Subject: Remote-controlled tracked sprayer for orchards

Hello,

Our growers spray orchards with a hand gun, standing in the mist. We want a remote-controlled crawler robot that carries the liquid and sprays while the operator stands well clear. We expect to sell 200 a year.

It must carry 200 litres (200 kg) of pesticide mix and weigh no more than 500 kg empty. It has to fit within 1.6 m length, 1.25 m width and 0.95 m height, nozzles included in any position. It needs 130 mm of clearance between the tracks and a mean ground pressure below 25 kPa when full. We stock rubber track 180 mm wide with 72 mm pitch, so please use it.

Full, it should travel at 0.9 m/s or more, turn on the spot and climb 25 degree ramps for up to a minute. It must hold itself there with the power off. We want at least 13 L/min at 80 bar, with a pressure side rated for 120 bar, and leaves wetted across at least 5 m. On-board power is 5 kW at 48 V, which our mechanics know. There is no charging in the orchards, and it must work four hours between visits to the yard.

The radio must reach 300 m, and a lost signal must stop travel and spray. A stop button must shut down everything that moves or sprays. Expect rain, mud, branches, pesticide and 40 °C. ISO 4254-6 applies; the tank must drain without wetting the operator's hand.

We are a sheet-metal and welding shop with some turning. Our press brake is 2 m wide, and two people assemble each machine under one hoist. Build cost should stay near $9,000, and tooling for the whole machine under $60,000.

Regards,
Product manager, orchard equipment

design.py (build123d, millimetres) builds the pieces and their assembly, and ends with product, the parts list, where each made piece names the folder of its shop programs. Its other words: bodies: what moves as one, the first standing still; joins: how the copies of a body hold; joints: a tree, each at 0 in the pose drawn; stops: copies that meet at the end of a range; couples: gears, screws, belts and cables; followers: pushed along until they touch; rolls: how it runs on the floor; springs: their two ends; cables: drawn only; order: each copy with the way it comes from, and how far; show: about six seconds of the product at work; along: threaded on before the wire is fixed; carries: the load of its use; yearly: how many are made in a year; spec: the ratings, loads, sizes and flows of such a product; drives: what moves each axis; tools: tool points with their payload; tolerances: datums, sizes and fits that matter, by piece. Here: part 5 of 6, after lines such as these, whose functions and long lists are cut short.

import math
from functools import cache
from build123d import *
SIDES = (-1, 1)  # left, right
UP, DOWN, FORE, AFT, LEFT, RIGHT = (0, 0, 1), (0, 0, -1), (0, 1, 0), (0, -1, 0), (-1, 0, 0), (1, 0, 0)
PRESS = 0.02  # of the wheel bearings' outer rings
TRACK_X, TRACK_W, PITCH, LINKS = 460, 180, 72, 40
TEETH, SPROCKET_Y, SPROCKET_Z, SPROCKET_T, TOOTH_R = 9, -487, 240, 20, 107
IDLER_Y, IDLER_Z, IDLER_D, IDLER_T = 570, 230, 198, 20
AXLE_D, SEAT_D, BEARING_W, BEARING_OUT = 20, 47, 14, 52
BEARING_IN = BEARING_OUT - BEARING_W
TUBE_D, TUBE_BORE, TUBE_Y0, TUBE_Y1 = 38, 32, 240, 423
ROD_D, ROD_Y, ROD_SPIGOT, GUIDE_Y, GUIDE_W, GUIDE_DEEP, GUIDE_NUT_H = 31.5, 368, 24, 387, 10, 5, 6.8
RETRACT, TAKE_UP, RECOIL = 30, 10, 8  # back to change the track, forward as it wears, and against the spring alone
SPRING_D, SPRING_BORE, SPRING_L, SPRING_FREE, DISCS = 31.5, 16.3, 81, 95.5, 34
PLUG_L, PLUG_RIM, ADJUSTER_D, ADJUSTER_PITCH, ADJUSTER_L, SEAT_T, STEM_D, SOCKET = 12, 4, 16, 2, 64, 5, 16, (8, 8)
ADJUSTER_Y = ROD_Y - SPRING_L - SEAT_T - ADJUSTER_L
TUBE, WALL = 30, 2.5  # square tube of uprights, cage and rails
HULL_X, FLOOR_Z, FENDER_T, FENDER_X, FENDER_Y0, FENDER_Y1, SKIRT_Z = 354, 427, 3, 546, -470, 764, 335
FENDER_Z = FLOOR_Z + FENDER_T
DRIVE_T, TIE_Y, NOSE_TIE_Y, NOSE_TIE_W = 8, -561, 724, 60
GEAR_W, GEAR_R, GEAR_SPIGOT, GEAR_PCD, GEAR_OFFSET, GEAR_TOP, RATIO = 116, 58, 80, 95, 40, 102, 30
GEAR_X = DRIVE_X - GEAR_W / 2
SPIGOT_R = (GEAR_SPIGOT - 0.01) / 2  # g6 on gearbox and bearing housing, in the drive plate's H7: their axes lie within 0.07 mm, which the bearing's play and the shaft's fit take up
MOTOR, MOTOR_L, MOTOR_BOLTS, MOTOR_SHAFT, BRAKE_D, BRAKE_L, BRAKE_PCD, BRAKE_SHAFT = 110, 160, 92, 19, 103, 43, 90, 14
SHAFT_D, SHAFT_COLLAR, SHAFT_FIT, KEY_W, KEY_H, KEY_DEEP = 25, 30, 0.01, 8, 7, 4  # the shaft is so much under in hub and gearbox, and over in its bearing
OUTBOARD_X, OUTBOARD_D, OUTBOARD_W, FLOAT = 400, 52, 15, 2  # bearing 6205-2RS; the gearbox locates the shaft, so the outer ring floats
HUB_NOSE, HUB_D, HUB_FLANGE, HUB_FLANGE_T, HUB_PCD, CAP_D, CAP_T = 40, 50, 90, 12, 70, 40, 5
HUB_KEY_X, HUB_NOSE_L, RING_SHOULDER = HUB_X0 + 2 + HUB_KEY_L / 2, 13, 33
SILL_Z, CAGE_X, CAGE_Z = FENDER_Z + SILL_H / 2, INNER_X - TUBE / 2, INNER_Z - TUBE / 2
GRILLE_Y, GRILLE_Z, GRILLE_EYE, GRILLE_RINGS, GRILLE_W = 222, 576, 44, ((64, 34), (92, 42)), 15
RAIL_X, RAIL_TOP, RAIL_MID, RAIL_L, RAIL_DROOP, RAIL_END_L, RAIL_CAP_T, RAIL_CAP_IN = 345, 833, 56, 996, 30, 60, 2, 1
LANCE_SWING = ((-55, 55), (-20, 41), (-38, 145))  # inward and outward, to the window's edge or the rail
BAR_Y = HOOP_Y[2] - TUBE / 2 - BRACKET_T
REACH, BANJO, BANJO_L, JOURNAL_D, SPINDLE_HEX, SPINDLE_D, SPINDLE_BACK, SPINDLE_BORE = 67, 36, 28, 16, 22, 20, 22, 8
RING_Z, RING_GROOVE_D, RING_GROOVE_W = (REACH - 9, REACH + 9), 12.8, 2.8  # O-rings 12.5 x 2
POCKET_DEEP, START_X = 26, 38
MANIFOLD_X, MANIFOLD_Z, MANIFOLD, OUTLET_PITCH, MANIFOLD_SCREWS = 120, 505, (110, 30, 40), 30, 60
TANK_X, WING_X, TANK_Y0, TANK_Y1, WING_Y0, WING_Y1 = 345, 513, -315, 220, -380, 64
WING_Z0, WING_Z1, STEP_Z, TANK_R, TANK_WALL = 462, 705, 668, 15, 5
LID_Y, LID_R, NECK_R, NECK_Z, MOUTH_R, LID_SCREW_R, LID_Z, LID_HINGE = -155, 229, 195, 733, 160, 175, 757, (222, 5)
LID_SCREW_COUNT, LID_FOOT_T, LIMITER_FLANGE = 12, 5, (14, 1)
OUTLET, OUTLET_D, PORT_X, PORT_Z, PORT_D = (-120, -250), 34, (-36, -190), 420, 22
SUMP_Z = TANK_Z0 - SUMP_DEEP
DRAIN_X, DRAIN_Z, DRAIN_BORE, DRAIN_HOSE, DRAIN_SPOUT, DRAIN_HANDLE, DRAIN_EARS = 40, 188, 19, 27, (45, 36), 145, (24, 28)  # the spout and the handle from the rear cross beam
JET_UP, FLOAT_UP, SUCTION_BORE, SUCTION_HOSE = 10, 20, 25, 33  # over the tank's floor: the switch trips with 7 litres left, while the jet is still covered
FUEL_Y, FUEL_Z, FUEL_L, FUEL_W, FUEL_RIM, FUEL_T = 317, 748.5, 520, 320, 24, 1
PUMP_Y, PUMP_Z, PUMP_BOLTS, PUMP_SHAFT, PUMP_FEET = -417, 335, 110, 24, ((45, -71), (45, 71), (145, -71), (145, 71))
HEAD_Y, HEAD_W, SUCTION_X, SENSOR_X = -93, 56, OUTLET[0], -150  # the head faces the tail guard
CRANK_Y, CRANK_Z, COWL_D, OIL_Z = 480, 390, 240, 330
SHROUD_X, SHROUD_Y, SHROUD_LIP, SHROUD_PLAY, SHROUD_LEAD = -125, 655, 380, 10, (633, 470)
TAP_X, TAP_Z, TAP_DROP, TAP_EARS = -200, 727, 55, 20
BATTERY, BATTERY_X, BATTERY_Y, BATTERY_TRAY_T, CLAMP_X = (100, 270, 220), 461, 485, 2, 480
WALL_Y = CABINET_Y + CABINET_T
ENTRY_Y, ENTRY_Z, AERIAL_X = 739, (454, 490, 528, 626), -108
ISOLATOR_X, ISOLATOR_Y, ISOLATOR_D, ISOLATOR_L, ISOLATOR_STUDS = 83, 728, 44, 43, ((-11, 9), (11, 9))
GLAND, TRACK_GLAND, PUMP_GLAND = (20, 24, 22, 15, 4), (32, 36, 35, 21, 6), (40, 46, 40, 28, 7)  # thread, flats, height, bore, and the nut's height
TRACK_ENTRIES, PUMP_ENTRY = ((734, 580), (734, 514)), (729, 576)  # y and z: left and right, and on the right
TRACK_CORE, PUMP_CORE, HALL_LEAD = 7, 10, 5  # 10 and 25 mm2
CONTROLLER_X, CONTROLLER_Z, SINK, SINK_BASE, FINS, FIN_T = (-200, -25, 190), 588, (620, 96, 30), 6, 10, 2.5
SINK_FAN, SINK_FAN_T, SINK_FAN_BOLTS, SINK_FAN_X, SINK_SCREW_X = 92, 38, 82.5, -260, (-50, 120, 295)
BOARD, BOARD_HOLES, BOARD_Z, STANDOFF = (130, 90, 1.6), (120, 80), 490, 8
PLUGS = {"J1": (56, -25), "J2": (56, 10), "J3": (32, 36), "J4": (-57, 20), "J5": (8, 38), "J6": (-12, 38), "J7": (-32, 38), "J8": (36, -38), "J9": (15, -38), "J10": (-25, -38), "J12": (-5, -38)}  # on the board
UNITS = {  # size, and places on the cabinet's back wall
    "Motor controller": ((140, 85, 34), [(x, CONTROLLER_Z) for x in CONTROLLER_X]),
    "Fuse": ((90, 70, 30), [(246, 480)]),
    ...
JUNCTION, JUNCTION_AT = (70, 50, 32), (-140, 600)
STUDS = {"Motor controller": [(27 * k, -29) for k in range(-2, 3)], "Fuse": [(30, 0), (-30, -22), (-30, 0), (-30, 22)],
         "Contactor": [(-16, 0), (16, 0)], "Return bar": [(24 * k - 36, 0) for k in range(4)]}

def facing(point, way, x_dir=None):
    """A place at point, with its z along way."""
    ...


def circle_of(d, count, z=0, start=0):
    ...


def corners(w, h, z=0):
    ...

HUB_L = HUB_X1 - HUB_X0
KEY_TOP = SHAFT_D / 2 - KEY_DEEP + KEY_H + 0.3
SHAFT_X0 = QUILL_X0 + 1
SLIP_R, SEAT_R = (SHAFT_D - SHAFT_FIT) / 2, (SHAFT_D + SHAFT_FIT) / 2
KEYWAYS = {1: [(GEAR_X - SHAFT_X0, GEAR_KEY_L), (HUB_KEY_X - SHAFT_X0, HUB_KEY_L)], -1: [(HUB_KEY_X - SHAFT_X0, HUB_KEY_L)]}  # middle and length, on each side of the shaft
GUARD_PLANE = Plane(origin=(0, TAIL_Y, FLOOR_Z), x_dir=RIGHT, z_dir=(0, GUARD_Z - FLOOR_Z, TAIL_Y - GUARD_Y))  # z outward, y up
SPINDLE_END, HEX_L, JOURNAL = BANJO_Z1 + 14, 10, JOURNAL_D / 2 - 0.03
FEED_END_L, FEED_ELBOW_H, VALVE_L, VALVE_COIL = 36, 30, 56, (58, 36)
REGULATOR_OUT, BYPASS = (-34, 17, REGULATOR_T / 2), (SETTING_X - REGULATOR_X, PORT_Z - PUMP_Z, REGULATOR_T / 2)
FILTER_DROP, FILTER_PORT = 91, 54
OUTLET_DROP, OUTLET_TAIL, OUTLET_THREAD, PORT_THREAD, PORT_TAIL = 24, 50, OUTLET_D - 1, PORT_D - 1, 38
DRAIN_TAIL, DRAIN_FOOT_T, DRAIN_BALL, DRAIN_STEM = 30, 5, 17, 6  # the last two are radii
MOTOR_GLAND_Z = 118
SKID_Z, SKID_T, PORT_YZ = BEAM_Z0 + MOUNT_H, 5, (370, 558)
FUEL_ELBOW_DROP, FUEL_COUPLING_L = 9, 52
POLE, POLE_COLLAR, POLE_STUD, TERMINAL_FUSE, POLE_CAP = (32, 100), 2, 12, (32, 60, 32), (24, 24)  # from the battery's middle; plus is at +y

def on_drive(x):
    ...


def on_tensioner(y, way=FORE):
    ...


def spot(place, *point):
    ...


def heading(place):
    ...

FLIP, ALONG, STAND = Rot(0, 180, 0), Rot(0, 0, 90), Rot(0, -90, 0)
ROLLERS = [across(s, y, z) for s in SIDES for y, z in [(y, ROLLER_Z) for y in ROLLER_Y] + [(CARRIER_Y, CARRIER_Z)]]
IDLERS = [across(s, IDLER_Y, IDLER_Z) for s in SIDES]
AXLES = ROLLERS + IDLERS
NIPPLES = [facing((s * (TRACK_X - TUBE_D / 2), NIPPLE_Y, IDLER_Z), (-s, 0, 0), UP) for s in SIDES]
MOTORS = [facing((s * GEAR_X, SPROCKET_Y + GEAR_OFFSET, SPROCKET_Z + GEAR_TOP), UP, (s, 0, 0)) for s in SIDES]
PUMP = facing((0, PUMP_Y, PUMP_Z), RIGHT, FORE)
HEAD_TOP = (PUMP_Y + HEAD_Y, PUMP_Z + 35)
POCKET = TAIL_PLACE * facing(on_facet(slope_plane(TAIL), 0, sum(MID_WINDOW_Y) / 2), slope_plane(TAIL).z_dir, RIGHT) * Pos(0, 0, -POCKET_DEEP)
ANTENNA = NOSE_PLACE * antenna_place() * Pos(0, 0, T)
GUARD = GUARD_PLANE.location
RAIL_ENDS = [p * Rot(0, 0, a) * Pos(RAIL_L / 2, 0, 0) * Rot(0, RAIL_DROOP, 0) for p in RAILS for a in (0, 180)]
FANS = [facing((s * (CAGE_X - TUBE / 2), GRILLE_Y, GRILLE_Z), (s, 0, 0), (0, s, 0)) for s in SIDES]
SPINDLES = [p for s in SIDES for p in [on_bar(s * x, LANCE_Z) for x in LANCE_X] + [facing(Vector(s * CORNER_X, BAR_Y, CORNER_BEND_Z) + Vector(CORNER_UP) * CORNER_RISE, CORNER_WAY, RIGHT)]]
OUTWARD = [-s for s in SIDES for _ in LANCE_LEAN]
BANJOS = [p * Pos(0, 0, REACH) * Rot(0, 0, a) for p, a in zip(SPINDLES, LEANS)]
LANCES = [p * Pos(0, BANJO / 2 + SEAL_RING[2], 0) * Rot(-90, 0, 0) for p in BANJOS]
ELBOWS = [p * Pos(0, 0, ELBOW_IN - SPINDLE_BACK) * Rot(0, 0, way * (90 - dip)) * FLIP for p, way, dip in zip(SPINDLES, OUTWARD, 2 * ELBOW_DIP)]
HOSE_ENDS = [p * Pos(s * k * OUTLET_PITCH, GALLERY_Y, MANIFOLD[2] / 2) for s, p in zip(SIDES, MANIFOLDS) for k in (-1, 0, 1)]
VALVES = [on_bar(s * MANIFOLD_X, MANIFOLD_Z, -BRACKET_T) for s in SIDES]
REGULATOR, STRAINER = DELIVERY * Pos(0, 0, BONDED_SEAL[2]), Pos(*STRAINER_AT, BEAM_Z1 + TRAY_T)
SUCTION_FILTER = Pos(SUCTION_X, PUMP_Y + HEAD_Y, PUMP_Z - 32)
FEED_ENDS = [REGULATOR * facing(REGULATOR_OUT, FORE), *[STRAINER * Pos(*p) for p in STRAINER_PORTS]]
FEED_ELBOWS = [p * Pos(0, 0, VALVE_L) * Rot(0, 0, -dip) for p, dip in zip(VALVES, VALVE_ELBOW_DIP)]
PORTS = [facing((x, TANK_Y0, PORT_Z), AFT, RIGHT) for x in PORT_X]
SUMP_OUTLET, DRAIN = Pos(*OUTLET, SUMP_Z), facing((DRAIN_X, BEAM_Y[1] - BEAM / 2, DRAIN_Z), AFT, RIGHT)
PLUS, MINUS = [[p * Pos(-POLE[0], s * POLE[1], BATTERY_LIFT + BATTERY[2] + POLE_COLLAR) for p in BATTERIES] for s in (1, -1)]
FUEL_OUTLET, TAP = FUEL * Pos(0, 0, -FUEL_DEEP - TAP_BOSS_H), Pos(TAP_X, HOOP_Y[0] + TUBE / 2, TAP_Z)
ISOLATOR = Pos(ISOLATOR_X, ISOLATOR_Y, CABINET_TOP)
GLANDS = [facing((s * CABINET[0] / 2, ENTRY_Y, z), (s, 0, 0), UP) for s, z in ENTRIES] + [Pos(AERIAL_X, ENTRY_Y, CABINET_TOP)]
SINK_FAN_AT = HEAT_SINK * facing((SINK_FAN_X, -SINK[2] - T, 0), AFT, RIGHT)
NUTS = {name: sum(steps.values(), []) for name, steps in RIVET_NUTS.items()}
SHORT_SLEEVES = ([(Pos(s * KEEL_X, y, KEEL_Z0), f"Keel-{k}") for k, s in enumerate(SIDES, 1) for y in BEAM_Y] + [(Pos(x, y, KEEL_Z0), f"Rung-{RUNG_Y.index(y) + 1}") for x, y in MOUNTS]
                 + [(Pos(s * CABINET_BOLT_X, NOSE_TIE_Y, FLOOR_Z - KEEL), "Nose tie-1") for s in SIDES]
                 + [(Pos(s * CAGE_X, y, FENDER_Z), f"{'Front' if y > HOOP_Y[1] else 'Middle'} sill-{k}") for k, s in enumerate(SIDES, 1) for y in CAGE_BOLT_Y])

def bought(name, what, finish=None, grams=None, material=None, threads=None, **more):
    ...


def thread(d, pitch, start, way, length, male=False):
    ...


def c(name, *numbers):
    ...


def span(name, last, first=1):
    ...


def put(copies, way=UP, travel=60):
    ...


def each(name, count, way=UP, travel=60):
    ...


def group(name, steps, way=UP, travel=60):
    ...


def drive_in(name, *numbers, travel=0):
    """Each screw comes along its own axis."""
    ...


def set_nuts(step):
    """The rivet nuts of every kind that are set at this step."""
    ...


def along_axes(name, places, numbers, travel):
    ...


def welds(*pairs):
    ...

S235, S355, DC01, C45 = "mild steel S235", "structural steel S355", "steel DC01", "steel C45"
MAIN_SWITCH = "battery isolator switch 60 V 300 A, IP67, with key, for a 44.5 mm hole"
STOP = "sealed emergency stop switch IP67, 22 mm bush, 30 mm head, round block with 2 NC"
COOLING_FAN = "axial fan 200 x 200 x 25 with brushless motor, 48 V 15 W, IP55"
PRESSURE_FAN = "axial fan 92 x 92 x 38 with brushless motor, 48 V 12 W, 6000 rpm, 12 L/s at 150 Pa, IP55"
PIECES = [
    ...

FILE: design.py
    bought("Battery", "LiFePO4 battery 24 V 40 Ah with protection board, thermistor and CAN, for use in series: 120 A, 200 A for 30 s, charge 40 A", "#2c2f33 plastic", 9000, "ABS V0",
           [thread(8, 1.25, (-POLE[0], s * POLE[1], BATTERY[2] + POLE_COLLAR), UP, POLE_STUD, True) for s in SIDES]),
    *[bought(n, what, finish, grams, "PBT-GF30 V0", [thread(8, 1.25, (0, 0, 0), UP, POLE_STUD + 2)]) for n, what, finish, grams in (
        ("Main fuse", "covered battery terminal block with MRBF fuses 200 A and 125 A, 58 V, captive nut M8", "red plastic", 150),
        ("Link fuse", "covered battery terminal block with MRBF fuse 200 A, 58 V, captive nut M8", "red plastic", 110), ("Pole cap", "insulated terminal nut M8", "black plastic", 15))],
    bought("Main switch body", MAIN_SWITCH, "black plastic", 190, "PBT-GF30 V0", [thread(ISOLATOR_D, 1.5, (0, 0, 0), DOWN, ISOLATOR_L, True)]), bought("Main switch key", MAIN_SWITCH, "red plastic", 15, "PA6"),
    bought("Main switch nut", "fixing ring M44 x 1.5", "black plastic", 8, "PA6", [thread(ISOLATOR_D, 1.5, (0, 0, 0), UP, 6)]),
    bought("Motor controller", "brushless motor controller 48 V 150 A, Hall inputs, set current limit, cooled through its base", "aluminium", 750, "aluminium 6063-T6"),
    bought("Fuse", "three-way fuse block with MIDI fuses 125 A, 60 A and 60 A, 58 V", "black plastic", 190, "PBT-GF30 V0"), bought("Auxiliary fuse", "fuse holder with blade fuse 5 A 58 V", "black plastic", 20, "PBT-GF30 V0"),
    bought("Precharge fuse", "fuse holder with blade fuse 2 A 58 V", "black plastic", 20, "PBT-GF30 V0"),
    bought("Contactor", "DC contactor 300 A, coil 48 V 6 W", "black plastic", 450, "PBT-GF30 V0"),
    bought("Radio receiver", "radio receiver 2.4 GHz, 500 m, SBUS, fail-safe, analogue telemetry input, outside antenna", "black plastic", 20, "ABS"), bought("Return bar", "bus bar 300 A, four studs", "black plastic", 160, "PBT-GF30 V0"),
    bought("Junction box", "junction box IP67, 16 terminals", "grey plastic", 110, "PC V0"),
    *[entry for gland, nut, (d, _, _, _, nut_h), insert, grams in (
        ("Cable gland", "Gland nut", GLAND, "one or two cables", (12, 2)), ("Track cable gland", "Track gland nut", TRACK_GLAND, "three cores of 7 mm and one lead of 5 mm", (32, 5)),
        ("Pump cable gland", "Pump gland nut", PUMP_GLAND, "three cores of 10 mm and one lead of 5 mm", (60, 9))) for entry in (
        bought(gland, f"cable gland IP68, M{d} x 1.5, with insert for {insert}", "grey plastic", grams[0], "PA6", [thread(d, 1.5, (0, 0, 0), DOWN, nut_h + 6, True)]),
        bought(nut, f"gland lock nut M{d} x 1.5", "grey plastic", grams[1], "PA6", [thread(d, 1.5, (0, 0, 0), UP, nut_h)]))],
    bought("Standoff", "hexagon standoff M3 x 8, male and female", "nickel", 2, "brass C360", [thread(3, 0.5, (0, 0, 0), DOWN, 5, True), thread(3, 0.5, (0, 0, STANDOFF), DOWN, 6)]),
    bought("Antenna", "puck antenna 2.4 GHz, M12 stud", "black plastic", 40, "ASA", [thread(12, 1.75, (0, 0, 0), DOWN, 10, True)]),
    bought("Fan frame", COOLING_FAN, "#8b8d90 plastic", 330, "PBT-GF30"), bought("Fan impeller", COOLING_FAN, "#303034 plastic", 170, "PBT-GF30"),
    bought("Fan guard", "wire finger guard, 200 mm, holes 170 apart", "black paint", 90, S235),
    bought("Sink fan frame", PRESSURE_FAN, "black plastic", 130, "PBT-GF30"), bought("Sink fan impeller", PRESSURE_FAN, "black plastic", 70, "PBT-GF30"),
    bought("Sink fan guard", "wire finger guard, 92 mm, holes 82.5 apart", "black paint", 20, S235),
    bought("Emergency stop body", STOP, "#e8e4e0 plastic", 42, "PA6", [thread(22, 1.5, (0, 0, -0.5), DOWN, 46, True)]), bought("Emergency stop head", STOP, "#b8453e plastic", 10, "PA6"),
    bought("Emergency stop nut", "fixing ring M22 x 1.5", "grey plastic", 4, "PA6", [thread(22, 1.5, (0, 0, 0), UP, 6)]),
    bought("Start switch", "sealed toggle switch 12 V 5 A, momentary, M6 bush", "white plastic", 8, "PA6", [thread(6, 1, (0, 0, -2), UP, 8, True)]),
]

TRACKS = list(enumerate(("left", "right"), 1))
NOZZLES = [f"{side} {row} lance" for _, side in TRACKS for row in ("inner", "outer", "corner")]
WHEELS = [f"{side} {wheel}" for _, side in TRACKS for wheel in [f"road roller {k}" for k in range(1, 7)] + ["carrier roller"]]


def bearings(ring, k):
    return c(f"Wheel bearing {ring} ring", 2 * k - 1, 2 * k)


BODIES = {"frame": [], **{name: c("Roller", k) + bearings("outer", k) for k, name in enumerate(WHEELS, 1)},
          **{name: c("Banjo", k) + c("Lance", k) + c("Fan nozzle tip", k) + c("Sealing ring", k) + c("Tip sealing ring", k) + c("Tip nut", k) for k, name in enumerate(NOZZLES, 1)},
          "pump shaft": c("Pump motor rotor") + c("Pump crankshaft"), "lid": c("Lid") + c("Lid handle"), "stop button": c("Emergency stop head"), "main switch": c("Main switch key"),
          "drain valve": c("Drain valve handle"), "sink fan": c("Sink fan impeller")}
JOINTS, COUPLES, FOLLOWERS, STOPS, SPRINGS, DRIVES = [], [], [], [], [], []
TURN, BACK_OFF = 360 / ADJUSTER_PITCH, TUBE_Y0 + PLUG_L - ADJUSTER_Y - ADJUSTER_L  # degrees a mm, and the way to the plug


def joint(name, place, kind="hinge", on="frame", axis=None, **more):
    JOINTS.append({"name": name, "type": kind, "on": on, "moves": name, "at": spot(place, 0, 0, 0), "axis": axis or heading(place), **more})


for k, side in TRACKS:
    n, x = len(ROLLERS) + k, SIDES[k - 1] * TRACK_X
    sprocket, rotor, screw, fork, idler, fan = (f"{side} {name}" for name in ("sprocket", "motor rotor", "adjuster", "tensioner", "idler", "fan"))
    BODIES[sprocket] = (c("Sprocket", k) + c("Sprocket hub", k) + c("Sprocket shaft", k) + c("Gearbox output", k) + c("Sprocket bearing inner ring", k) + c("Gearbox key", k) + c("Key", k, k + 2)
                        + c("Shaft cap", k, k + 2) + c("Shaft bolt, thread lock", k, k + 2) + span("Sprocket bolt, thread lock", 6 * k, 6 * k - 5))
    BODIES[rotor] = c("Track motor rotor", k) + c("Gearbox input", k) + c("Brake disc", k)
    BODIES[fork] = c("Idler fork", k) + c("Fork rod", k) + c("Rod plug", k) + c("Axle", n) + c("Axle spacer", n) + c("Distance sleeve", n) + c("Axle nut, thread lock", 2 * n - 1, 2 * n) + bearings("inner", n)
    BODIES[idler] = c("Idler hub", k) + c("Idler disc", k) + bearings("outer", n)
    BODIES[screw], BODIES[fan] = c("Adjuster", k) + c("Recoil screw, thread lock", k), c("Fan impeller", k)
    joint(sprocket, on_drive(TRACK_X)[k - 1], axis=LEFT)
    joint(rotor, MOTORS[k - 1])
    joint(screw, on_tensioner(TUBE_Y0)[k - 1], "screw", pitch=ADJUSTER_PITCH, range=[BACK_OFF * TURN, TAKE_UP * TURN], holds_by=c("Adjuster", k) + c("Adjuster lock nut", k))
    joint(fork, IDLERS[k - 1], "slide", axis=FORE, range=[-RETRACT, TAKE_UP])
    FOLLOWERS.append({"joint": fork, "between": c("Fork rod", k) + c("Recoil screw, thread lock", k), "toward": 1})
    joint(idler, IDLERS[k - 1], on=fork, axis=LEFT)
    joint(fan, FANS[k - 1])
    for i in range(7 * k - 7, 7 * k):
        joint(WHEELS[i], ROLLERS[i], axis=LEFT)
        COUPLES.append({"follows": WHEELS[i], "drive": sprocket, "between": c("Roller", i + 1) + c("Sprocket", k), "belt": f"Track-{k}"})
    COUPLES += [{"follows": idler, "drive": sprocket, "between": c("Idler disc", k) + c("Sprocket", k), "belt": f"Track-{k}"},
                {"follows": rotor, "drive": sprocket, "ratio": RATIO, "between": c("Gearbox input", k) + c("Gearbox output", k), "unit": True}]
    STOPS += [{"joint": fork, "at": end, "between": c("Fork rod", k) + c("Guide screw, thread lock", k)} for end in (-RETRACT, TAKE_UP)]
    STOPS.append({"joint": screw, "at": BACK_OFF * TURN, "between": c("Adjuster", k) + c("Tube plug", k)})
    SPRINGS.append({"copy": f"Recoil spring-{k}", "from": [screw, [x, ROD_Y - SPRING_L, IDLER_Z]], "to": [fork, [x, ROD_Y, IDLER_Z]]})
    DRIVES += [{"joint": sprocket, "by": c("Track motor stator", k) + c("Track motor rotor", k), "rated": 110, "peak": 276, "speed": 590, "brake": True},
               {"joint": fan, "by": c("Fan frame", k) + c("Fan impeller", k), "rated": 0.05, "peak": 0.1, "speed": 12000}]
for k, name in enumerate(NOZZLES, 1):
    joint(name, BANJOS[k - 1], range=sorted(OUTWARD[k - 1] * a for a in LANCE_SWING[(k - 1) % 3]), holds_by=c("Wave washer", k) + c("Banjo", k))
joint("pump shaft", PUMP)
joint("sink fan", SINK_FAN_AT)
joint("lid", Pos(0, LID_Y + LID_HINGE[0], LID_Z + LID_HINGE[1]), axis=LEFT, range=[0, 95], holds_by="hand")
joint("stop button", POCKET * FLIP, "slide", range=[0, 5], holds_by=c("Emergency stop head") + c("Emergency stop body"))
joint("main switch", ISOLATOR, range=[0, 90], holds_by=c("Main switch key") + c("Main switch body"))
joint("drain valve", DRAIN, axis=FORE, range=[0, 90], holds_by=c("Drain valve handle") + c("Drain valve body"))
STOPS += [{"joint": "main switch", "at": end, "between": c("Main switch key") + c("Main switch body")} for end in (0, 90)]
STOPS += [{"joint": "drain valve", "at": end, "between": c("Drain valve handle") + c("Drain valve body")} for end in (0, 90)]
STOPS += [{"joint": "lid", "at": 0, "between": c("Lid") + c("Lid ring")}, {"joint": "stop button", "at": 5, "between": c("Emergency stop head") + c("Emergency stop body")}]
DRIVES.append({"joint": "pump shaft", "by": c("Pump motor stator") + c("Pump motor rotor"), "rated": 22, "peak": 40, "speed": 10500})
DRIVES.append({"joint": "sink fan", "by": c("Sink fan frame") + c("Sink fan impeller"), "rated": 0.012, "peak": 0.024, "speed": 36000})

BEAMS, FENDERS, HOOPS = c("Front cross beam") + c("Rear cross beam"), c("Left fender") + c("Right fender"), c("Front hoop") + c("Middle hoop") + c("Rear hoop")
JOINS = [  # MIG on frames, TIG on covers, an unbroken seam round the engine's roof and the cabinet's ends, a rolled seam round the fuel tank
    *welds(*[(beam, span("Inner side plate", 2) + span("Outer side plate", 2)) for beam in BEAMS], (BEAMS[0], c("Tension tube", 1, 2) + c("Upright", 1, 3) + c("Guide nut", 1, 2)), (BEAMS[1], c("Upright", 2, 4) + c("Drive plate", 1, 2)),
           ("Tail tie-1", span("Drive plate", 2) + c("Filter guard")), ("Nose tie-1", FENDERS), ("Tank brace-1", FENDERS), ("Tank floor-1", span("Keel", 2)), *[(keel, span("Rung", 5)) for keel in span("Keel", 2)],
           (HOOPS[0], span("Front sill", 2) + span("Front roof tube", 2) + span("Nose tab", 4)), (HOOPS[2], span("Middle sill", 2) + span("Middle roof tube", 2) + c("Tail bow") + c("Nozzle bar") + span("Corner bracket", 2) + c("Spigot", 2, 4)),
           (HOOPS[1], span("Front sill", 2) + span("Front roof tube", 2) + span("Middle sill", 2) + span("Middle roof tube", 2)),
           ("Engine shroud-1", c("Engine roof")), ("Cabinet-1", c("Left cabinet end") + c("Right cabinet end")),
           ("Tail panel-1", c("Left tail corner") + c("Right tail corner") + c("Switch pocket")), ("Nose panel-1", c("Left nose corner") + c("Right nose corner")),
           ("Fuel tank top-1", c("Fuel tank bottom") + c("Filler neck")), ("Fuel tank bottom-1", c("Tap boss")), *[(f"Rail end-{k}", c("Rail cap", k)) for k in range(1, 5)]),
    *[join for k, _ in TRACKS for join in welds(
        (FENDERS[k - 1], c("Upright", 2 * k - 1, 2 * k) + c("Drive plate", k) + span("Gusset", 3 * k, 3 * k - 2) + c("Battery tray", k)), (f"Drive plate-{k}", c("Upright", 2 * k)), (f"Tension tube-{k}", c("Tube plug", k) + c("Nipple nut", k)),
        (f"Inner side plate-{k}", c("Slide strip", k)), (f"Outer side plate-{k}", c("Slide strip", k + 2)),
        (f"Idler fork-{k}", c("Fork rod", k)), (f"Idler hub-{k}", c("Idler disc", k)), (f"Front sill-{k}", c("Fan plate", k)), (f"Front roof tube-{k}", c("Spigot", 2 * k - 1) + c("Tank lug", 2 * k - 1, 2 * k)), (f"Keel-{k}", c("Tow eye", k)),
        (f"Roof rail-{k}", c("Rail end", 2 * k - 1, 2 * k) + c("Rail post", 2 * k - 1, 2 * k)))],
    *[[ring, wheel, "press"] for k, wheel in enumerate(span("Roller", 14) + span("Idler hub", 2), 1) for ring in bearings("outer", k)],
    *[[f"{a}-{k}", f"{b}-{k}", "press"] for k, _ in TRACKS for a, b in (("Sprocket bearing inner ring", "Sprocket shaft"), ("Shaft seal", "Bearing housing"), ("Rod wiper", "Tension tube"), ("Rod plug", "Fork rod"))],
    *[[f"Long crush sleeve-{k + 1}", BEAMS[k // 2], "weld"] for k in range(4)], *[[f"Short crush sleeve-{k}", host, "weld"] for k, (_, host) in enumerate(SHORT_SLEEVES, 1)],
    *[[f"{name}-{k}", host, "crimp"] for name, nuts in NUTS.items() for k, (_, host) in enumerate(nuts, 1)],
    *[[nut, "Pump tray-1", "crimp"] for nut in span("Pump rivet nut", 4)],
    *[[pad, f"Battery tray-{k}", "glue"] for k, _ in TRACKS for pad in c("Battery pad", k) + c("Battery side pad", 2 * k - 1, 2 * k)], ["Door gasket-1", "Cabinet door-1", "glue"], ["Filler basket-1", "Lid ring-1", "rests"],
    *[[f"Tank side pad-{k}", "Tank floor-1", "glue"] for k, _ in TRACKS], *[[f"Strap pad-{k}", f"Tank strap-{k}", "glue"] for k, _ in TRACKS], ["Deck seal-1", "Middle hood-1", "glue"], ["Brace pad-1", "Tank brace-1", "glue"],
    *[[lining, wall, "glue"] for lining, wall in (("Wall lining-1", "Heat shield-1"), ("Wall lining-2", "Engine shroud-1"), ("Roof lining-1", "Engine roof-1"), ("Hatch lining-1", "Engine hatch-1"))],
    ["Fuel tank gasket-1", "Front hood-1", "glue"], ["Spark arrester-1", "Generator muffler-1", "clamp"], *[[grommet, "Engine shroud-1", "snap"] for grommet in span("Cable grommet", 2)],
]


def wheel_steps(k):
    out, back = heading(AXLES[k - 1]), heading(AXLES[k - 1] * FLIP)
    return [put(c("Wheel bearing outer ring", 2 * k - 1) + c("Wheel bearing inner ring", 2 * k - 1), out, 25), put(c("Distance sleeve", k), back, 100),
            put(c("Wheel bearing outer ring", 2 * k) + c("Wheel bearing inner ring", 2 * k), back, 25), put(c("Axle", k), back, 145), put(c("Axle spacer", k), out, 35)]


def axle_nuts(*axles):
    return [put([f"Axle nut, thread lock-{2 * k - 1 + i}" for k in axles], heading(AXLES[axles[0] - 1] * turn), 19) for i, turn in enumerate((Rot(0, 0, 0), FLIP))]


def running_gear(k, side):
    out, back, n = (SIDES[k - 1], 0, 0), (-SIDES[k - 1], 0, 0), len(ROLLERS) + k
    return [
        *[step for i in range(7 * k - 6, 7 * k + 1) for step in group(WHEELS[i - 1] + " unit", [put(c("Roller", i)), *wheel_steps(i)], DOWN if i < 7 * k else UP, 90)],
        *axle_nuts(*range(7 * k - 6, 7 * k + 1)),
        put(c("Rod wiper", k), FORE, 15), put(c("Grease nipple", k), back, 10),
        *group(side + " fork", [put(c("Idler fork", k)), put(c("Fork rod", k), AFT, 20), put(c("Recoil spring", k), AFT, 20), put(c("Adjuster", k), AFT, 80),  # a press holds the stack while its screw goes in
                                put(c("Recoil screw, thread lock", k), FORE, 125), put(c("Rod plug", k), FORE, 12)], FORE, 215), *drive_in("Guide screw, thread lock", k),
        *group(side + " idler unit", [put(c("Idler hub", k)), put(c("Idler disc", k), out, 70), *wheel_steps(n)], FORE, 130), *axle_nuts(n),
        put(c("Adjuster lock nut", k), AFT, 22),
        put(c("Gearbox case", k) + c("Gearbox output", k) + c("Gearbox input", k), back, 20),
        *group(side + " shaft", [put(c("Sprocket shaft", k)), put(c("Gearbox key", k), UP, 12)], out, 135),
        put(c("Bearing housing", k), out, 130), put(c("Sprocket bearing outer ring", k) + c("Sprocket bearing inner ring", k), out, 75),
        *drive_in("Gearbox screw, thread lock", *range(4 * k - 3, 4 * k + 1)),
        *[{"put": c("Key", i), "path": [[0, 0, lift], [60 * out[0], 0, 0]]} for i, lift in ((k, KEY_DEEP + 0.5), (k + 2, -KEY_DEEP - 0.5))], put(c("Shaft seal", k), out, 55), put(c("Sprocket hub", k), out, 60),
    ]


def drive_steps(k):
    return [put(c("Shaft cap", k + 2), (-SIDES[k - 1], 0, 0), 10), *drive_in("Shaft bolt, thread lock", k + 2),
            put(c("Track motor stator", k) + c("Track motor rotor", k), UP, 60), *drive_in("Motor screw, thread lock", *range(4 * k - 3, 4 * k + 1)),
            put(c("Brake body", k) + c("Brake disc", k), UP, 30), *drive_in("Brake screw, thread lock", *range(3 * k - 2, 3 * k + 1))]


def swivel_steps(k):
    out, back = heading(SPINDLES[k - 1]), heading(SPINDLES[k - 1] * FLIP)
    return [put(c("Swivel spindle", k), out, 30), put(c("Spindle nut, thread lock", k), back, 22), put(c("Hose elbow", k), back, 12), put(c("O-ring", 2 * k - 1), out, 45), put(c("O-ring", 2 * k), out, 25),
            put(c("Banjo", k), out, 45), put(c("Wave washer", k), out, 16), put(c("Swivel nut", k), out, 16)]


def both_sides(name, *numbers, travel=40):
    return [put(c(name, *numbers[:len(numbers) // 2]), LEFT, travel), put(c(name, *numbers[len(numbers) // 2:]), RIGHT, travel)]


def inside_tank(copy, start, *moves):
    """A fitting goes in by the lid's opening."""
    end = Vector(start) + sum(map(Vector, moves), Vector())
    return {"put": copy, "path": [*map(list, moves), [-end.X, LID_Y - end.Y, 0], [0, 0, RAIL_TOP + 200 - end.Z]]}


UNIT_COPIES = [copy for name, (_, places) in UNITS.items() for copy in span(name, len(places))]
ORDER = [
    put(BEAMS), each("Long crush sleeve", 4), each("Inner side plate", 2, DOWN), *both_sides("Outer side plate", 1, 2), each("Tension tube", 2, FORE, 170), each("Tube plug", 2, AFT, 20), each("Guide nut", 2, DOWN, 15),
    *along_axes("Nipple nut", NIPPLES, (1, 2), 15), each("Slide strip", 4), each("Upright", 4), each("Drive plate", 2, AFT), put(c("Tail tie")), put(c("Filter guard"), DOWN),
    put(FENDERS[:1], LEFT), put(FENDERS[1:], RIGHT), put(c("Nose tie"), FORE, 80), put(c("Tank brace")), put(c("Short crush sleeve", 9, 10)), *both_sides("Gusset", *range(1, 7)), each("Battery tray", 2),
    *group("lower frame", [each("Keel", 2), each("Rung", 5), each("Short crush sleeve", 8), each("Tow eye", 2), put(c("Tank floor"))], DOWN, 130), *drive_in("Keel bolt"), each("Keel nut", 4, UP, 24),
    *set_nuts("frame"), each("Rubber mount", 4), *drive_in("Mount bolt, thread lock"),
    *[step for k, side in TRACKS for step in running_gear(k, side) + drive_steps(k)],
    put(c("Pump tray"), UP, 20), each("Pump rivet nut", 4, UP, 18), *set_nuts("tray"), *drive_in("Tray screw, thread lock", 1, 2, 3, 4),
    *group("pump set", [put(c("Pump motor stator") + c("Pump motor rotor")), put(c("Pump body") + c("Pump crankshaft"), LEFT), *drive_in("Pump screw, thread lock"),
                        put(c("Pressure sensor"), UP, 15), put(c("Pressure gauge") + c("Bonded seal"), AFT, 15),
                        put(c("Pressure regulator"), AFT, 15), put(c("Bonded seal", 2), AFT, 15), put(c("Banjo bolt"), AFT, 50)], UP, 200), *drive_in("Pump foot screw, thread lock"),
    put(c("Pressure filter"), UP, 20), *drive_in("Tray screw, thread lock", 5, 6), put(c("Suction filter"), DOWN, 130), each("Feed hose end", len(FEED_ENDS), UP, 14),
    put(c("Drain valve body") + c("Drain valve handle"), DOWN, 80), *drive_in("Drain screw, thread lock"), put(c("Tank pad")), each("Tank side pad", 2), put(c("Brace pad"), AFT, 20),
    *group("spray tank", [put(c("Spray tank")), *set_nuts("tank"), inside_tank(c("Outlet bush"), (*OUTLET, SUMP_Z), (0, 0, 40)), put(c("Tank outlet"), DOWN, 20),
                          *[inside_tank(c(name), (x, TANK_Y0, PORT_Z), (0, 80, 0)) for name, x in zip(("Agitator jet", "Level switch"), PORT_X)], each("Bulkhead nut", 2, AFT, 45)], UP, 550),
    put(c("Heat shield"), UP, 140), *drive_in("Shield screw, thread lock"), *set_nuts("shield"), put(c("Wall lining"), FORE, 20),
    put(c("Generator engine") + c("Generator alternator") + c("Generator muffler"), UP, 450), *drive_in("Generator bolt, thread lock"), put(c("Spark arrester"), FORE, 30),
    *group("shroud", [put(c("Engine shroud")), put(c("Engine roof")), *set_nuts("shroud"), put(c("Roof lining"), DOWN, 400), put(c("Wall lining", 2), AFT, 20)], UP, 420),
    *drive_in("Shroud screw, thread lock"), each("Cable grommet", 2, RIGHT, 10),
    *[step for k, side in TRACKS for step in group(side + " strap", [put(c("Tank strap", k)), put(c("Strap pad", k), DOWN, 20)], UP, 290)],
    each("Battery pad", 2), each("Battery side pad", 4), each("Battery", 2), each("Battery clamp", 2, UP, 240), *drive_in("Strap screw, thread lock"), put(c("Link fuse") + c("Main fuse") + span("Pole cap", 2), UP, 20),
    *group("cabinet", [put(c("Cabinet")), put(c("Left cabinet end"), LEFT), put(c("Right cabinet end"), RIGHT), *set_nuts("cabinet")], UP, 300), *drive_in("Cabinet bolt"), each("Cabinet nut", 2, UP, 19),
    *along_axes("Cable gland", GLANDS, range(1, len(GLANDS) + 1), 14), *both_sides("Track cable gland", 1, 2, travel=16), put(c("Pump cable gland"), RIGHT, 16),
    *[{"put": copies, "path": [[travel * v for v in way], [0, 80, 0]]} for copies, way, travel in (
        (span("Gland nut", 4) + c("Track gland nut"), RIGHT, 12), (c("Gland nut", 5, 6) + c("Track gland nut", 2) + c("Pump gland nut"), LEFT, 12), (c("Gland nut", 7), DOWN, 20))],
    *group("cooler", [put(c("Heat sink")), put(c("Heat sink cover"), AFT, 40), *drive_in("Sink cover screw, nylon patch"),
                      put(c("Sink fan frame") + c("Sink fan impeller"), AFT, 20), put(c("Sink fan guard"), AFT, 20), *drive_in("Sink fan screw, nylon patch")], UP, 180),
    put(UNIT_COPIES, FORE, 90), *drive_in("Unit screw, nylon patch"), each("Standoff", 4, FORE, 90), put(c("Control board"), FORE, 90), *drive_in("Board screw, nylon patch"),
    put(c("Main switch body") + c("Main switch key"), UP, 65), {"put": c("Main switch nut"), "path": [[0, 0, -60], [0, 80, 0]]},
    *group("door", [put(c("Cabinet door")), put(c("Door gasket"), AFT, 25)], FORE, 25), *drive_in("Door screw, thread lock"),
    *group("cage", [
        put(HOOPS), put(span("Front sill", 2) + span("Middle sill", 2), DOWN), put(span("Front roof tube", 2) + span("Middle roof tube", 2)), each("Spigot", 4), put(span("Short crush sleeve", 18, 11), DOWN),
        put(c("Tail bow") + c("Nozzle bar") + span("Corner bracket", 2), AFT), each("Nose tab", 4, FORE), each("Fan plate", 2, DOWN, 260),
        each("Tank lug", 4), *set_nuts("cage"), put(c("Fuel tap"), FORE, 50), *drive_in("Tap screw, nylon patch"),
        put(c("Fan frame", 1) + c("Fan impeller", 1), LEFT), put(c("Fan frame", 2) + c("Fan impeller", 2), RIGHT), *both_sides("Fan guard", 1, 2), *drive_in("Fan screw, nylon patch"),
        each("Manifold", 2, FORE, 20), *drive_in("Manifold screw, thread lock"), each("Port plug", 2, RIGHT, 14), each("Hose end", 6, UP, 14),
        put(span("Section valve", 2) + c("Junction box"), AFT, 20), each("Feed hose elbow", 2, AFT, 14), *drive_in("Apron screw, nylon patch"), *[step for k in range(1, 7) for step in swivel_steps(k)]], UP, 330),
    *drive_in("Cage bolt"), each("Cage nut", 8, UP, 19),
    put(c("Left cheek") + c("Right cheek"), heading(GUARD), 60), *drive_in("Cheek screw, thread lock"), *set_nuts("cheeks"),
    each("Keeper spacer", 4, heading(GUARD), 10), each("Guard keeper", 2, heading(GUARD), 10), *drive_in("Keeper screw, thread lock"),
    put(c("Tail guard"), [round(-v, 4) for v in GUARD_PLANE.y_dir], 100), *drive_in("Tail guard screw, nylon patch"),
    put(c("Front guard"), FORE, 110), *drive_in("Guard screw, thread lock"),
    # the endless track goes on from the side with the sprocket lying in it and the idler drawn back; the sprocket is then levered onto its hub
    *[{"put": c("Sprocket", k), "path": [[s * (SPROCKET_T + 1), 0, 0], [0, 0, 30], [s * 100, 0, 0]]} for k, s in enumerate(SIDES, 1)], *[{"put": c("Track", k), "in_place": "wound"} for k, _ in TRACKS],
    *drive_in("Sprocket bolt, thread lock"), *both_sides("Shaft cap", 1, 2, travel=10), *drive_in("Shaft bolt, thread lock", 1, 2),
    each("Pan spacer", 6, DOWN, 15), put(c("Belly pan"), DOWN, 30), *drive_in("Pan screw, thread lock"),
    put(c("Front hood") + c("Middle hood"), UP, 400), put(c("Fuel tank gasket")), each("Fuel tank spacer", 4),
    *group("hatch", [put(c("Engine hatch")), put(c("Hatch lining"), DOWN, 20)], UP, 200), *drive_in("Hatch screw, nylon patch", travel=200),
    *group("fuel tank", [put(c("Fuel tank bottom")), put(c("Tap boss"), DOWN, 10), put(c("Fuel tank top")), put(c("Filler neck"), UP, 10), put(c("Fuel outlet"), DOWN, 20)], UP, 200),
    *drive_in("Fuel tank screw, nylon patch"),
    *group("tail cover", [put(c("Tail panel")), put(c("Left tail corner"), LEFT), put(c("Right tail corner"), RIGHT), put(c("Switch pocket"), heading(POCKET * FLIP), 20),
                          put(c("Emergency stop body") + c("Emergency stop head"), heading(POCKET), 80), put(c("Emergency stop nut"), heading(POCKET * FLIP), 45),
                          put(c("Start switch"), heading(POCKET * FLIP), 35), put(c("Start switch nut"), heading(POCKET), 30)], AFT, 240),
    *group("nose cover", [put(c("Nose panel")), put(c("Left nose corner"), LEFT), put(c("Right nose corner"), RIGHT), put(c("Antenna"), heading(ANTENNA), 20), put(c("Antenna nut"), heading(ANTENNA * FLIP), 16)], FORE, 130),
    *drive_in("Cover screw, thread lock"), each("Post gasket", 4),
    *[step for k, side in TRACKS for step in group(side + " rail", [
        put(c("Roof rail", k)), put(c("Rail end", 2 * k - 1), FORE, 20), put(c("Rail end", 2 * k), AFT, 20), *[put(c("Rail cap", j), heading(RAIL_ENDS[j - 1] * Rot(0, 90, 0)), 20) for j in (2 * k - 1, 2 * k)], put(c("Rail post", 2 * k - 1, 2 * k), DOWN, 20)])],
    {"put": span("Post screw, thread lock", 4), "path": [[0, 25, 0], [40, 0, 0], [0, 0, 100]]}, put(c("Fuel cap"), UP, 25),
    put(c("Neck gasket") + c("Deck seal")), put(c("Lid ring")), each("Lid sleeve", LID_SCREW_COUNT), *drive_in("Lid screw, nylon patch", travel=100),
    put(c("Filler basket"), UP, 260), put(c("Lid") + c("Lid handle"), UP, 90), {"put": c("Lid pin"), "path": [[110, 0, 0], [0, 0, 100]]},
    *[put(c(name, k), heading(LANCES[k - 1]), 40) for k in range(1, 7) for name in ("Sealing ring", "Lance", "Tip sealing ring", "Fan nozzle tip", "Tip nut")],
]


def run(d, finish, *points, radius=None):
    """A cable or hose from point to point, its corners rounded as far as the legs allow, to that radius or four diameters."""
    p = [Vector(q) for q in points]
    ways = [(b - a).normalized() for a, b in zip(p, p[1:])]
    turns = [0, *[math.tan(math.radians(u.get_angle(v)) / 2) for u, v in zip(ways, ways[1:])], 0]
    room = [(b - a).length / max(s + t, 1e-6) for a, b, s, t in zip(p, p[1:], turns, turns[1:])]
    through = [(p[0], ways[0])]
    for k in range(1, len(p) - 1):
        back = turns[k] * min(radius or 4 * d, room[k - 1], room[k])
        through += [(p[k] - ways[k - 1] * back, ways[k - 1]), (p[k] + ways[k] * back, ways[k])]
    through.append((p[-1], ways[-1]))
    through = [t for t, after in zip(through, through[1:] + [None]) if not after or (after[0] - t[0]).length > 2]
    return {"d": d, "finish": finish, "through": [["frame", [round(v, 1) for v in q], [round(v, 3) for v in w]] for q, w in through]}


POWER, RETURN, SIGNAL, MOTOR_LEAD, HOSE = "red rubber", "black rubber", "grey plastic", "#d9701c rubber", "black rubber"
LANE_Z, (Z1, Z2, Z3, Z4) = FENDER_Z + 9, ENTRY_Z
E, M, F = ENTRY_Y, ENTRY_Y + 14, ENTRY_Y + 27  # leads cross in the cabinet on three levels: the studs', a middle and a front one
FAN_LANE, PUMP_LANE, HARNESS_LANE, TRACK_LANE = 358, 373, 378, 396  # along the fenders, inside the batteries and under the tank's wings
MOTOR_Y, MOTOR_Z, PLUG_Y, STUD_Z = SPROCKET_Y + GEAR_OFFSET, SPROCKET_Z + GEAR_TOP, WALL_Y + STANDOFF + BOARD[2], CONTROLLER_Z - 29
(POLE_X, POLE_Y, POLE_Z), (JX, JZ), JY, (LEAD_Y, LEAD_Z) = spot(PLUS[1], 0, 0, 12), JUNCTION_AT, BAR_Y - JUNCTION[2], SHROUD_LEAD
PHASE_U, PHASE_V, PHASE_W, B_PLUS, B_MINUS = range(5)  # the studs of every motor controller, from its right end
HALL_SOCKET, DEMAND_SOCKET = (1, 21, -18), (-1, 20, -33)  # its sockets: the end that each is in, its height over the wall and its z from the middle
FEED_HOSE, LANCE_HOSE, FEED_BEND, LANCE_BEND = 14, 10, 85, 75  # DN8 and DN6 to EN 857 1SC (215 and 225 bar): diameters and least radii


def plug(name, y=PLUG_Y, aside=0):
    """A plug of the control board, or the point at y in front of it."""
    return aside - PLUGS[name][0], y, BOARD_Z + PLUGS[name][1]


def stud(unit, k, angle, copy=0, y=E):
    """Where a lug leaves a unit's stud: at 0 degrees to the right, at 90 upward."""
    (x, z), (u, v), (dx, dz, _) = UNITS[unit][1][copy], STUDS[unit][k], circle_of(12, 1, 0, angle)[0]
    return x - u + dx, y, z + v + dz


def drive_stud(copy, k, angle, y=E):
    return stud("Motor controller", k, angle, copy, y)


def drive_socket(copy, socket, out=0, down=0):
    """A controller's socket, or the point so far out from it and under it."""
    (end, y, z), (length, _, _) = socket, UNITS["Motor controller"][0]
    return CONTROLLER_X[copy] + end * (length / 2 + out), WALL_Y + y, CONTROLLER_Z + z - down


def hose(d, radius, a, b, legs):
    """Between two ferrules, each a place with its z along the hose."""
    return run(d, HOSE, spot(a, 0, 0, 0), spot(a, 0, 0, legs[0]), spot(b, 0, 0, legs[1]), spot(b, 0, 0, 0), radius=radius)


def motor_leads(d, hall, heads, *points):
    """Three cores and the Hall lead, which is the one numbered hall: each on its own from the controller, then two by two along the points, whose first leg lies along x."""
    p = [Vector(q) for q in points]
    ways, leads = [(b - a).normalized() for a, b in zip(p, p[1:])], []
    for k, (head, (y, z, _)) in enumerate(zip(heads, corners(d + 1, d + 1))):
        off = Vector(0, y, z)
        line = [p[0] + off]
        for q, u, v in zip(p[1:], ways, ways[1:] + ways[-1:]):
            shift = off.dot(v) / (1 + u.dot(v))
            line.append(q + off - u * shift)
            off -= (u + v) * shift
        leads.append(run(HALL_LEAD if k == hall else d, SIGNAL if k == hall else MOTOR_LEAD, *head, *line, radius=3.5 * d))
    return leads

def to_track_motor(s):
    z = MOTOR_Z + MOTOR_GLAND_Z
    return [(s * TRACK_LANE, *TRACK_ENTRIES[s > 0]), (s * TRACK_LANE, 680, TRACK_ENTRIES[s > 0][1]), (s * TRACK_LANE, 480, LANE_Z), (s * TRACK_LANE, -330, LANE_Z),
            (s * TRACK_LANE, MOTOR_Y, z), (s * (GEAR_X + MOTOR / 2 + 12), MOTOR_Y, z)]


FERRULES, VALVE_FERRULES = [p * Pos(0, 0, FEED_END_L) for p in FEED_ENDS], [p * facing((FEED_END_L, 0, FEED_ELBOW_H), RIGHT) for p in FEED_ELBOWS]
OUTLET_Z, FUEL_LINE_Z = SUMP_Z - OUTLET_DROP, TAP_Z - TAP_DROP

# Supply rails
#   48 V (51.2 nominal): two 24 V 40 Ah batteries in series, with a 200 A fuse on each plus pole; then main switch, contactor and a fuse for each controller, in 35 mm2.
#     The generator (5 kW, 104 A at 48 V; 25 mm2) joins at the pole through a 125 A fuse. It cranks its engine from these leads (20 A), holds 55.2 V, and keeps the charge under the 40 A that the batteries allow by CAN.
#     Level spraying takes 110 A, of which the batteries give 6; spraying up 14 degrees 156 A and 52 (1.3 C, for 40 minutes); a hill start with all peaks 285 A and 181 (4.5 C, for seconds),
#     or 160 A with the engine off. The return is wired throughout, not led through the frame.
#   48 V auxiliary, 2.7 A: from behind the main switch through a 5 A fuse to plug J1, for brakes, valves, fans, contactor and engine relays, which the board switches to the return.
#   5 V, 0.1 A: the board's regulator, for its controller, the receiver and the pressure sensor. With the main switch off, none of these draws anything.
# Loads and inputs
#   track motors (32 A, 80 A peak; 60 A fuse, cores of 10 mm2) and pump motor (92 A, 125 A at 120 bar; 125 A fuse, cores of 25 mm2): one controller each, the pump's on the right;
#     three double-insulated single cores from its studs and a screened Hall lead, tied together; speed and direction come from plugs J5 to J7.
#   brakes (Q1), left and right section valve (Q2, Q3): tail harness J2, junction box, one lead each. Grille fans and the heat sink's fan (Q4): J9, J10, J12. Start and ignition relays (Q6, Q7), low-oil switch: engine harness J3.
#   stop button: tail harness; its two contacts feed the contactor's coil (Q5, J8), the brakes, the valves and the engine's relays, so that it cuts all three drives, brakes the tracks, shuts off the spray and stops the engine.
#   precharge (Q9, J8, and a 2 A fuse at the bus): off at rest, when a bleed empties the controllers' 6600 uF. At a start the link must be falling or dead, or the contactor is welded. The board then fills it through 47 ohms,
#     closes the contactor over 90%, and gives up after 1.5 s; should Q9 stay on into a short, a resettable fuse saves the resistor.
#   start switch, pressure sensor, level switch: tail harness, to the board's inputs. Receiver: SBUS to J4, and the pressure back to the transmitter's display; without a signal the board stops tracks and spray.
CABLES = [
    # batteries and generator
    run(12, POWER, (POLE_X - 8, POLE_Y + 30, POLE_Z), (POLE_X - 8, 690, POLE_Z), (POLE_X - 8, E, Z4), (165, E, Z4), (130, E, 598), (ISOLATOR_X + 17, E, 598)),
    run(12, RETURN, spot(MINUS[0], 0, -12, 12), (-POLE_X, 650, POLE_Z), (-POLE_X, 650, 500), (-POLE_X, E, Z1), stud("Return bar", 3, 180)),
    run(12, POWER, spot(PLUS[0], 0, 30, 12), (-POLE_X, 120, STEP_Z + 7), (POLE_X, 120, STEP_Z + 7), spot(MINUS[1], 0, -12, 12)),
    run(10, POWER, (120, 610, CRANK_Z + 35), (120, 610, LEAD_Z), (220, LEAD_Y, LEAD_Z), (POLE_X + 8, LEAD_Y, LEAD_Z), (POLE_X + 8, 658, POLE_Z), (POLE_X + 8, POLE_Y + 30, POLE_Z)),
    run(10, RETURN, (95, 610, CRANK_Z + 35), (95, 610, LEAD_Z), (0, LEAD_Y, LEAD_Z), (-340, LEAD_Y, LEAD_Z), (-340, POLE_Y, POLE_Z), spot(MINUS[0], -12, 0, 12)),
    run(5, SIGNAL, (BATTERY_X - 50, 500, 620), (385, 500, 620), (385, 135, STEP_Z + 4), (-385, 135, STEP_Z + 4), (-385, 500, 620), (50 - BATTERY_X, 500, 620)),
    run(5, SIGNAL, (50 - BATTERY_X, 520, 620), (-280, 520, 620), (-280, CRANK_Y + 40, CRANK_Z), (-221, CRANK_Y + 40, CRANK_Z)),
    # the bus in the cabinet
    run(12, POWER, (ISOLATOR_X - 11, E, 590), (ISOLATOR_X - 11, E + 3, 520), stud("Contactor", 1, 135, y=E + 3)),
    run(12, POWER, stud("Contactor", 0, 0, y=E + 4), (175, E + 4, 480), stud("Fuse", 0, 180, y=E - 2)),
    run(PUMP_CORE, POWER, stud("Fuse", 3, 180, y=E - 2), (215, E - 2, 502), drive_stud(2, B_PLUS, -45)),
    run(TRACK_CORE, POWER, stud("Fuse", 2, 180), (240, M + 3, 469), (-5, M + 3, 469), (-52, E + 1, 515), drive_stud(1, B_PLUS, -90)),
    run(TRACK_CORE, POWER, stud("Fuse", 1, 180), (240, M + 3, 458), (-85, M + 3, 458), (-227, M, 510), drive_stud(0, B_PLUS, -90, E + 2)),
    run(PUMP_CORE, RETURN, stud("Return bar", 1, 45), (-170, E, 506), (-135, E, 506), (-85, E, 582), (-20, E, 582), (30, M, 582), (108, M, 582), drive_stud(2, B_MINUS, 135, E + 2)),
    run(TRACK_CORE, RETURN, stud("Return bar", 0, 45), (-165, E, 488), (-125, E, 488), drive_stud(1, B_MINUS, -125)),
    run(TRACK_CORE, RETURN, stud("Return bar", 2, 90), (-247, E, 485), drive_stud(0, B_MINUS, -90)),
    # motors
    *motor_leads(TRACK_CORE, 2, [[drive_stud(0, PHASE_W, 135, E - 3), (-217, E - 5, 576), (-282, E - 5, 576)], [drive_stud(0, PHASE_V, 135, E - 3), (-198, E - 5, 584), (-282, E - 5, 584)],
                                 [drive_socket(0, HALL_SOCKET), drive_socket(0, HALL_SOCKET, 17), (-113, M, 576), (-270, M, 576)], [drive_stud(0, PHASE_U, 135), (-184, E, 597), (-282, E + 2, 597)]],
                 (-308, *TRACK_ENTRIES[0]), *to_track_motor(-1)),
    *motor_leads(TRACK_CORE, 3, [[drive_stud(1, PHASE_V, -45, E + 2), (30, M + 2, 526)], [drive_stud(1, PHASE_U, -45, E + 2), (52, M + 2, 534)],
                                 [drive_stud(1, PHASE_W, -45, E + 2), (8, F - 3, 526)], [drive_socket(1, HALL_SOCKET), drive_socket(1, HALL_SOCKET, 17), (62, F - 3, 568), (66, F - 3, 534)]],
                 (90, M + 6, 530), (245, M + 6, 530), (305, *TRACK_ENTRIES[1]), *to_track_motor(1)),
    *motor_leads(PUMP_CORE, 0, [[drive_socket(2, HALL_SOCKET), drive_socket(2, HALL_SOCKET, 25)], [drive_stud(2, PHASE_W, 45), (228, E, 597), (272, E - 4, 597)],
                                [drive_stud(2, PHASE_U, 0), (275, E, STUD_Z)], [drive_stud(2, PHASE_V, 45), (240, E, 582)]],
                 (310, *PUMP_ENTRY), (414, *PUMP_ENTRY), (PUMP_LANE, 610, 555), (PUMP_LANE, 420, LANE_Z + 3), (PUMP_LANE, -362, LANE_Z + 3), (205, -362, LANE_Z + 3), (205, PUMP_Y, PUMP_Z + 71), (125, PUMP_Y, PUMP_Z + 71)),
    # from the control board
    run(10, SIGNAL, plug("J2"), plug("J2", F), (-235, F, Z3), (-295, E, Z3), (-384, E, Z3), (-HARNESS_LANE, 600, LANE_Z), (-HARNESS_LANE, -396, LANE_Z), (-HARNESS_LANE, -396, 530), (-HARNESS_LANE, -455, JZ), (JX - 35, -455, JZ)),
    run(8, SIGNAL, plug("J3"), plug("J3", M), (-135, M, Z4), (-260, M, Z4), (-300, E, Z4), (-380, E, Z4), (-380, 600, 600), (-250, CRANK_Y + 90, CRANK_Z + 30), (-185, CRANK_Y + 90, CRANK_Z + 30)),
    *[run(6, SIGNAL, *start, (s * FAN_LANE, 660, LANE_Z), (s * FAN_LANE, GRILLE_Y, LANE_Z), (s * FAN_LANE, GRILLE_Y, GRILLE_Z), (s * (CAGE_X - TUBE / 2), GRILLE_Y, GRILLE_Z)) for s, start in zip(SIDES, (
        [plug("J9"), plug("J9", E - 3), (-70, E - 3, 452), (-150, 720, Z2 - 3), (-270, 720, Z2 - 3), (-305, E, Z2 - 3), (-373, E, Z2 - 3)],
        [plug("J10"), plug("J10", E + 7), (70, E + 7, 445), (280, E + 7, 445), (308, E, Z1), (376, E, Z1)]))],
    run(5, SIGNAL, plug("J12"), plug("J12", E + 5), (-75, E + 5, 455), (-115, 727, 484), (-160, 727, Z2 + 4), (-275, 727, Z2 + 4), (-305, E, Z2 + 4), (-369, E, Z2 + 4), (-355, 690, 520), (-330, 645, CONTROLLER_Z), spot(SINK_FAN_AT, -SINK_FAN / 2, 0, 15)),
    run(4, SIGNAL, plug("J5"), plug("J5", 721), (-60, 721, 540), (-100, 721, 540), drive_socket(0, DEMAND_SOCKET, 13, 26), drive_socket(0, DEMAND_SOCKET, 13), drive_socket(0, DEMAND_SOCKET)),
    run(4, SIGNAL, plug("J7"), plug("J7", 720), (0, 716, 540), drive_socket(1, DEMAND_SOCKET, 13, 26), drive_socket(1, DEMAND_SOCKET, 13), drive_socket(1, DEMAND_SOCKET)),
    run(4, SIGNAL, plug("J6"), plug("J6", 728), (60, 728, 528), drive_socket(2, DEMAND_SOCKET, 25), drive_socket(2, DEMAND_SOCKET)),
    run(4.5, SIGNAL, plug("J4"), plug("J4", 722), (-80, 722, 513), (-105, 704, 500), (-123, 704, 500)),
    run(4, SIGNAL, plug("J8", aside=3), plug("J8", 726, 3), (-20, 726, 464), (95, 726, 464)),
    run(3, POWER, plug("J8", aside=-3), plug("J8", 720, -3), (-28, 720, 440), (70, 720, 440), (95, 737, 440), (150, 737, 440), (181, 712, 455), (181, 712, 529), (214, 712, 529)),
    run(4, POWER, stud("Fuse", 0, 60, y=728), (235, 728, 515), (245, WALL_Y + 24, 529)),
    run(4, POWER, stud("Contactor", 1, 45, y=E + 5), (150, E, 527), (150, WALL_Y + 24, 527)),
    run(4, POWER, (125, WALL_Y + 24, 527), (125, 732, 527), (85, 730, 520), (30, 729, 480), (-54, 729, 472), plug("J1", aside=2)),
    run(4, RETURN, plug("J1", aside=-3), plug("J1", 721, -3), (-120, 721, 456), (-165, 733, Z1), stud("Return bar", 0, 0, y=733)),
    run(6, RETURN, (-135, 704, 515), (-118, 704, 535), (-112, 708, 580), (AERIAL_X, E, 620), (AERIAL_X, E, 690), spot(ANTENNA, 0, 0, -32), spot(ANTENNA, 0, 0, -10)),
    # from the junction box
    *[run(5, SIGNAL, (JX + 20 * s, JY, JZ + 15), (JX + 20 * s, -497, JZ + 15), (s * GEAR_X, -485, JZ + 15), (s * GEAR_X, -485, MOTOR_Z + MOTOR_L + BRAKE_L)) for s in SIDES],
    *[run(5, SIGNAL, (JX + 10 * s, JY, JZ - 5 + 5 * s), (JX + 10 * s, -520, JZ - 5 + 5 * s), (s * MANIFOLD_X, -520, MANIFOLD_Z + 45), spot(p, 0, 45, VALVE_COIL[1] + 16)) for s, p in zip(SIDES, VALVES)],
    run(5, SIGNAL, (JX + 35, -454, JZ + 10), (-80, -454, JZ + 10), (-80, -480, 540), (-40, -480, 540), (-40, -450, JZ), spot(POCKET, 0, 0, -72), spot(POCKET, 0, 0, -47)),  # with slack to draw the tail cover back
    run(4, SIGNAL, (JX + 35, -464, JZ + 20), (45, -464, JZ + 20), (45, -490, 555), (78, -490, 555), (78, -462, JZ + 10), spot(POCKET, START_X, 0, -40), spot(POCKET, START_X, 0, -15)),
    run(4, SIGNAL, (JX - 25, -458, JZ - 25), (JX - 25, -458, 452), (SENSOR_X, HEAD_TOP[0], 452), (SENSOR_X, HEAD_TOP[0], HEAD_TOP[1] + 42)),
    run(4, SIGNAL, (JX - 32, -450, JZ - 25), (PORT_X[1], -450, 500), (PORT_X[1], -450, PORT_Z), spot(PORTS[1], 0, 0, PORT_TAIL)),
    # petrol, with slack to lift the tank and reach its coupling
    run(8, HOSE, spot(FUEL_OUTLET, -FUEL_COUPLING_L, 0, -FUEL_ELBOW_DROP), (-290, FUEL_Y, FUEL_LINE_Z + 2), (-290, 500, FUEL_LINE_Z), spot(TAP, -10, -110, -TAP_DROP), spot(TAP, -10, -32, -TAP_DROP), radius=50),
    run(8, HOSE, spot(TAP, 10, -32, -TAP_DROP), spot(TAP, 10, -150, -TAP_DROP), (-147, 460, FUEL_LINE_Z - 5), (-147, PORT_YZ[0], FUEL_LINE_Z - 10), (-147, PORT_YZ[0], PORT_YZ[1] + 22), radius=50),
    # spray: suction, drain and bypass; regulator to filter, filter to the section valves, and on to the lances
    hose(SUCTION_HOSE, 110, SUMP_OUTLET * facing((0, -OUTLET_TAIL, -OUTLET_DROP), AFT), SUCTION_FILTER * facing((0, FILTER_PORT, -FILTER_DROP), FORE), (60, 33)),
    run(DRAIN_HOSE, HOSE, spot(SUMP_OUTLET, OUTLET_TAIL, 0, -OUTLET_DROP), (DRAIN_X, OUTLET[1], OUTLET_Z), spot(DRAIN, 0, 0, -DRAIN_TAIL), radius=90),
    hose(18, 120, REGULATOR * facing(BYPASS, DOWN) * Pos(0, 0, PORT_TAIL), PORTS[0] * Pos(0, 0, PORT_TAIL), (45, 45)),
    hose(FEED_HOSE, FEED_BEND, *FERRULES[:2], (97, 140)),
    *[hose(FEED_HOSE, FEED_BEND + 20, a, b, legs) for a, b, legs in zip(FERRULES[2:], VALVE_FERRULES, ((85, 140), (20, 50)))],
    *[hose(LANCE_HOSE, LANCE_BEND, end * Pos(0, 0, 30), elbow * facing((0, -32, 20), AFT), legs) for end, elbow, legs in zip(HOSE_ENDS, ELBOWS, 2 * [(45, 50), (70, 45), (80, 60)])],
]

WHEEL_SEATS = [((SEAT_D - PRESS) / 2, s * (BEARING_IN + BEARING_W / 2), "JS7", 1.6) for s in SIDES]
FITS = {  # radius, z, tolerance of the size as drawn, and roughness
    "Roller": WHEEL_SEATS, "Idler hub": WHEEL_SEATS, "Axle": [(AXLE_D / 2, 0, "h6", 1.6)],
    "Bearing housing": [(SPIGOT_R, -2, "h6", 1.6), (OUTBOARD_D / 2, OUTBOARD_X - HULL_X + OUTBOARD_W / 2, "H7", 1.6)], "Drive plate": [(GEAR_SPIGOT / 2, DRIVE_T / 2, "H7", 1.6)],
    "Sprocket shaft": [(SLIP_R, GEAR_X - SHAFT_X0, "h6", 1.6), (SEAT_R, OUTBOARD_X + OUTBOARD_W / 2 - SHAFT_X0, "js6", 0.8), (SLIP_R, HUB_KEY_X - SHAFT_X0, "h6", 1.6)],
    "Sprocket hub": [(SHAFT_D / 2, HUB_L / 2, "H7", 1.6), (HUB_NOSE / 2, HUB_NOSE_L / 2, "h9", 0.8)],
    "Swivel spindle": [(JOURNAL, REACH - 5, "h8", 1.6), *[(RING_GROOVE_D / 2, z, "h9", 1.6) for z in RING_Z]],
    "Banjo": [(JOURNAL_D / 2, RING_Z[1] - REACH, "H8", 0.8)],
}
TOLERANCES = {name: {"general": "ISO 2768-mK", "features": [{"at": [0, r, z], "size": size, "ra": ra} for r, z, size, ra in fits]} for name, fits in FITS.items()}
TOLERANCES["Bearing housing"]["datums"] = [[0, GEAR_R - 5, 0], [0, SPIGOT_R, -2]]
TOLERANCES["Bearing housing"]["features"][1]["position"] = 0.03  # the seat, to the spigot
KEYWAY_N9, KEYWAY_JS9 = [-0.036, 0], 0.018  # DIN 6885, on the 8 mm width: N9 in the shaft, round ends included, and JS9 in the hub, where each flank takes half of the band
TOLERANCES["Sprocket shaft"]["features"] += [{"at": [side * (SHAFT_D / 2 - KEY_DEEP / 2), 0, z + (length - KEY_W) / 2], "d": KEY_W, "size": KEYWAY_N9, "ra": 3.2} for side, keyways in KEYWAYS.items() for z, length in keyways]
TOLERANCES["Sprocket hub"]["features"] += [{"at": [s * (KEY_TOP - 1.5), flank * KEY_W / 2, HUB_L / 2], "place": KEYWAY_JS9 / 2, "ra": 3.2} for s in SIDES for flank in SIDES]
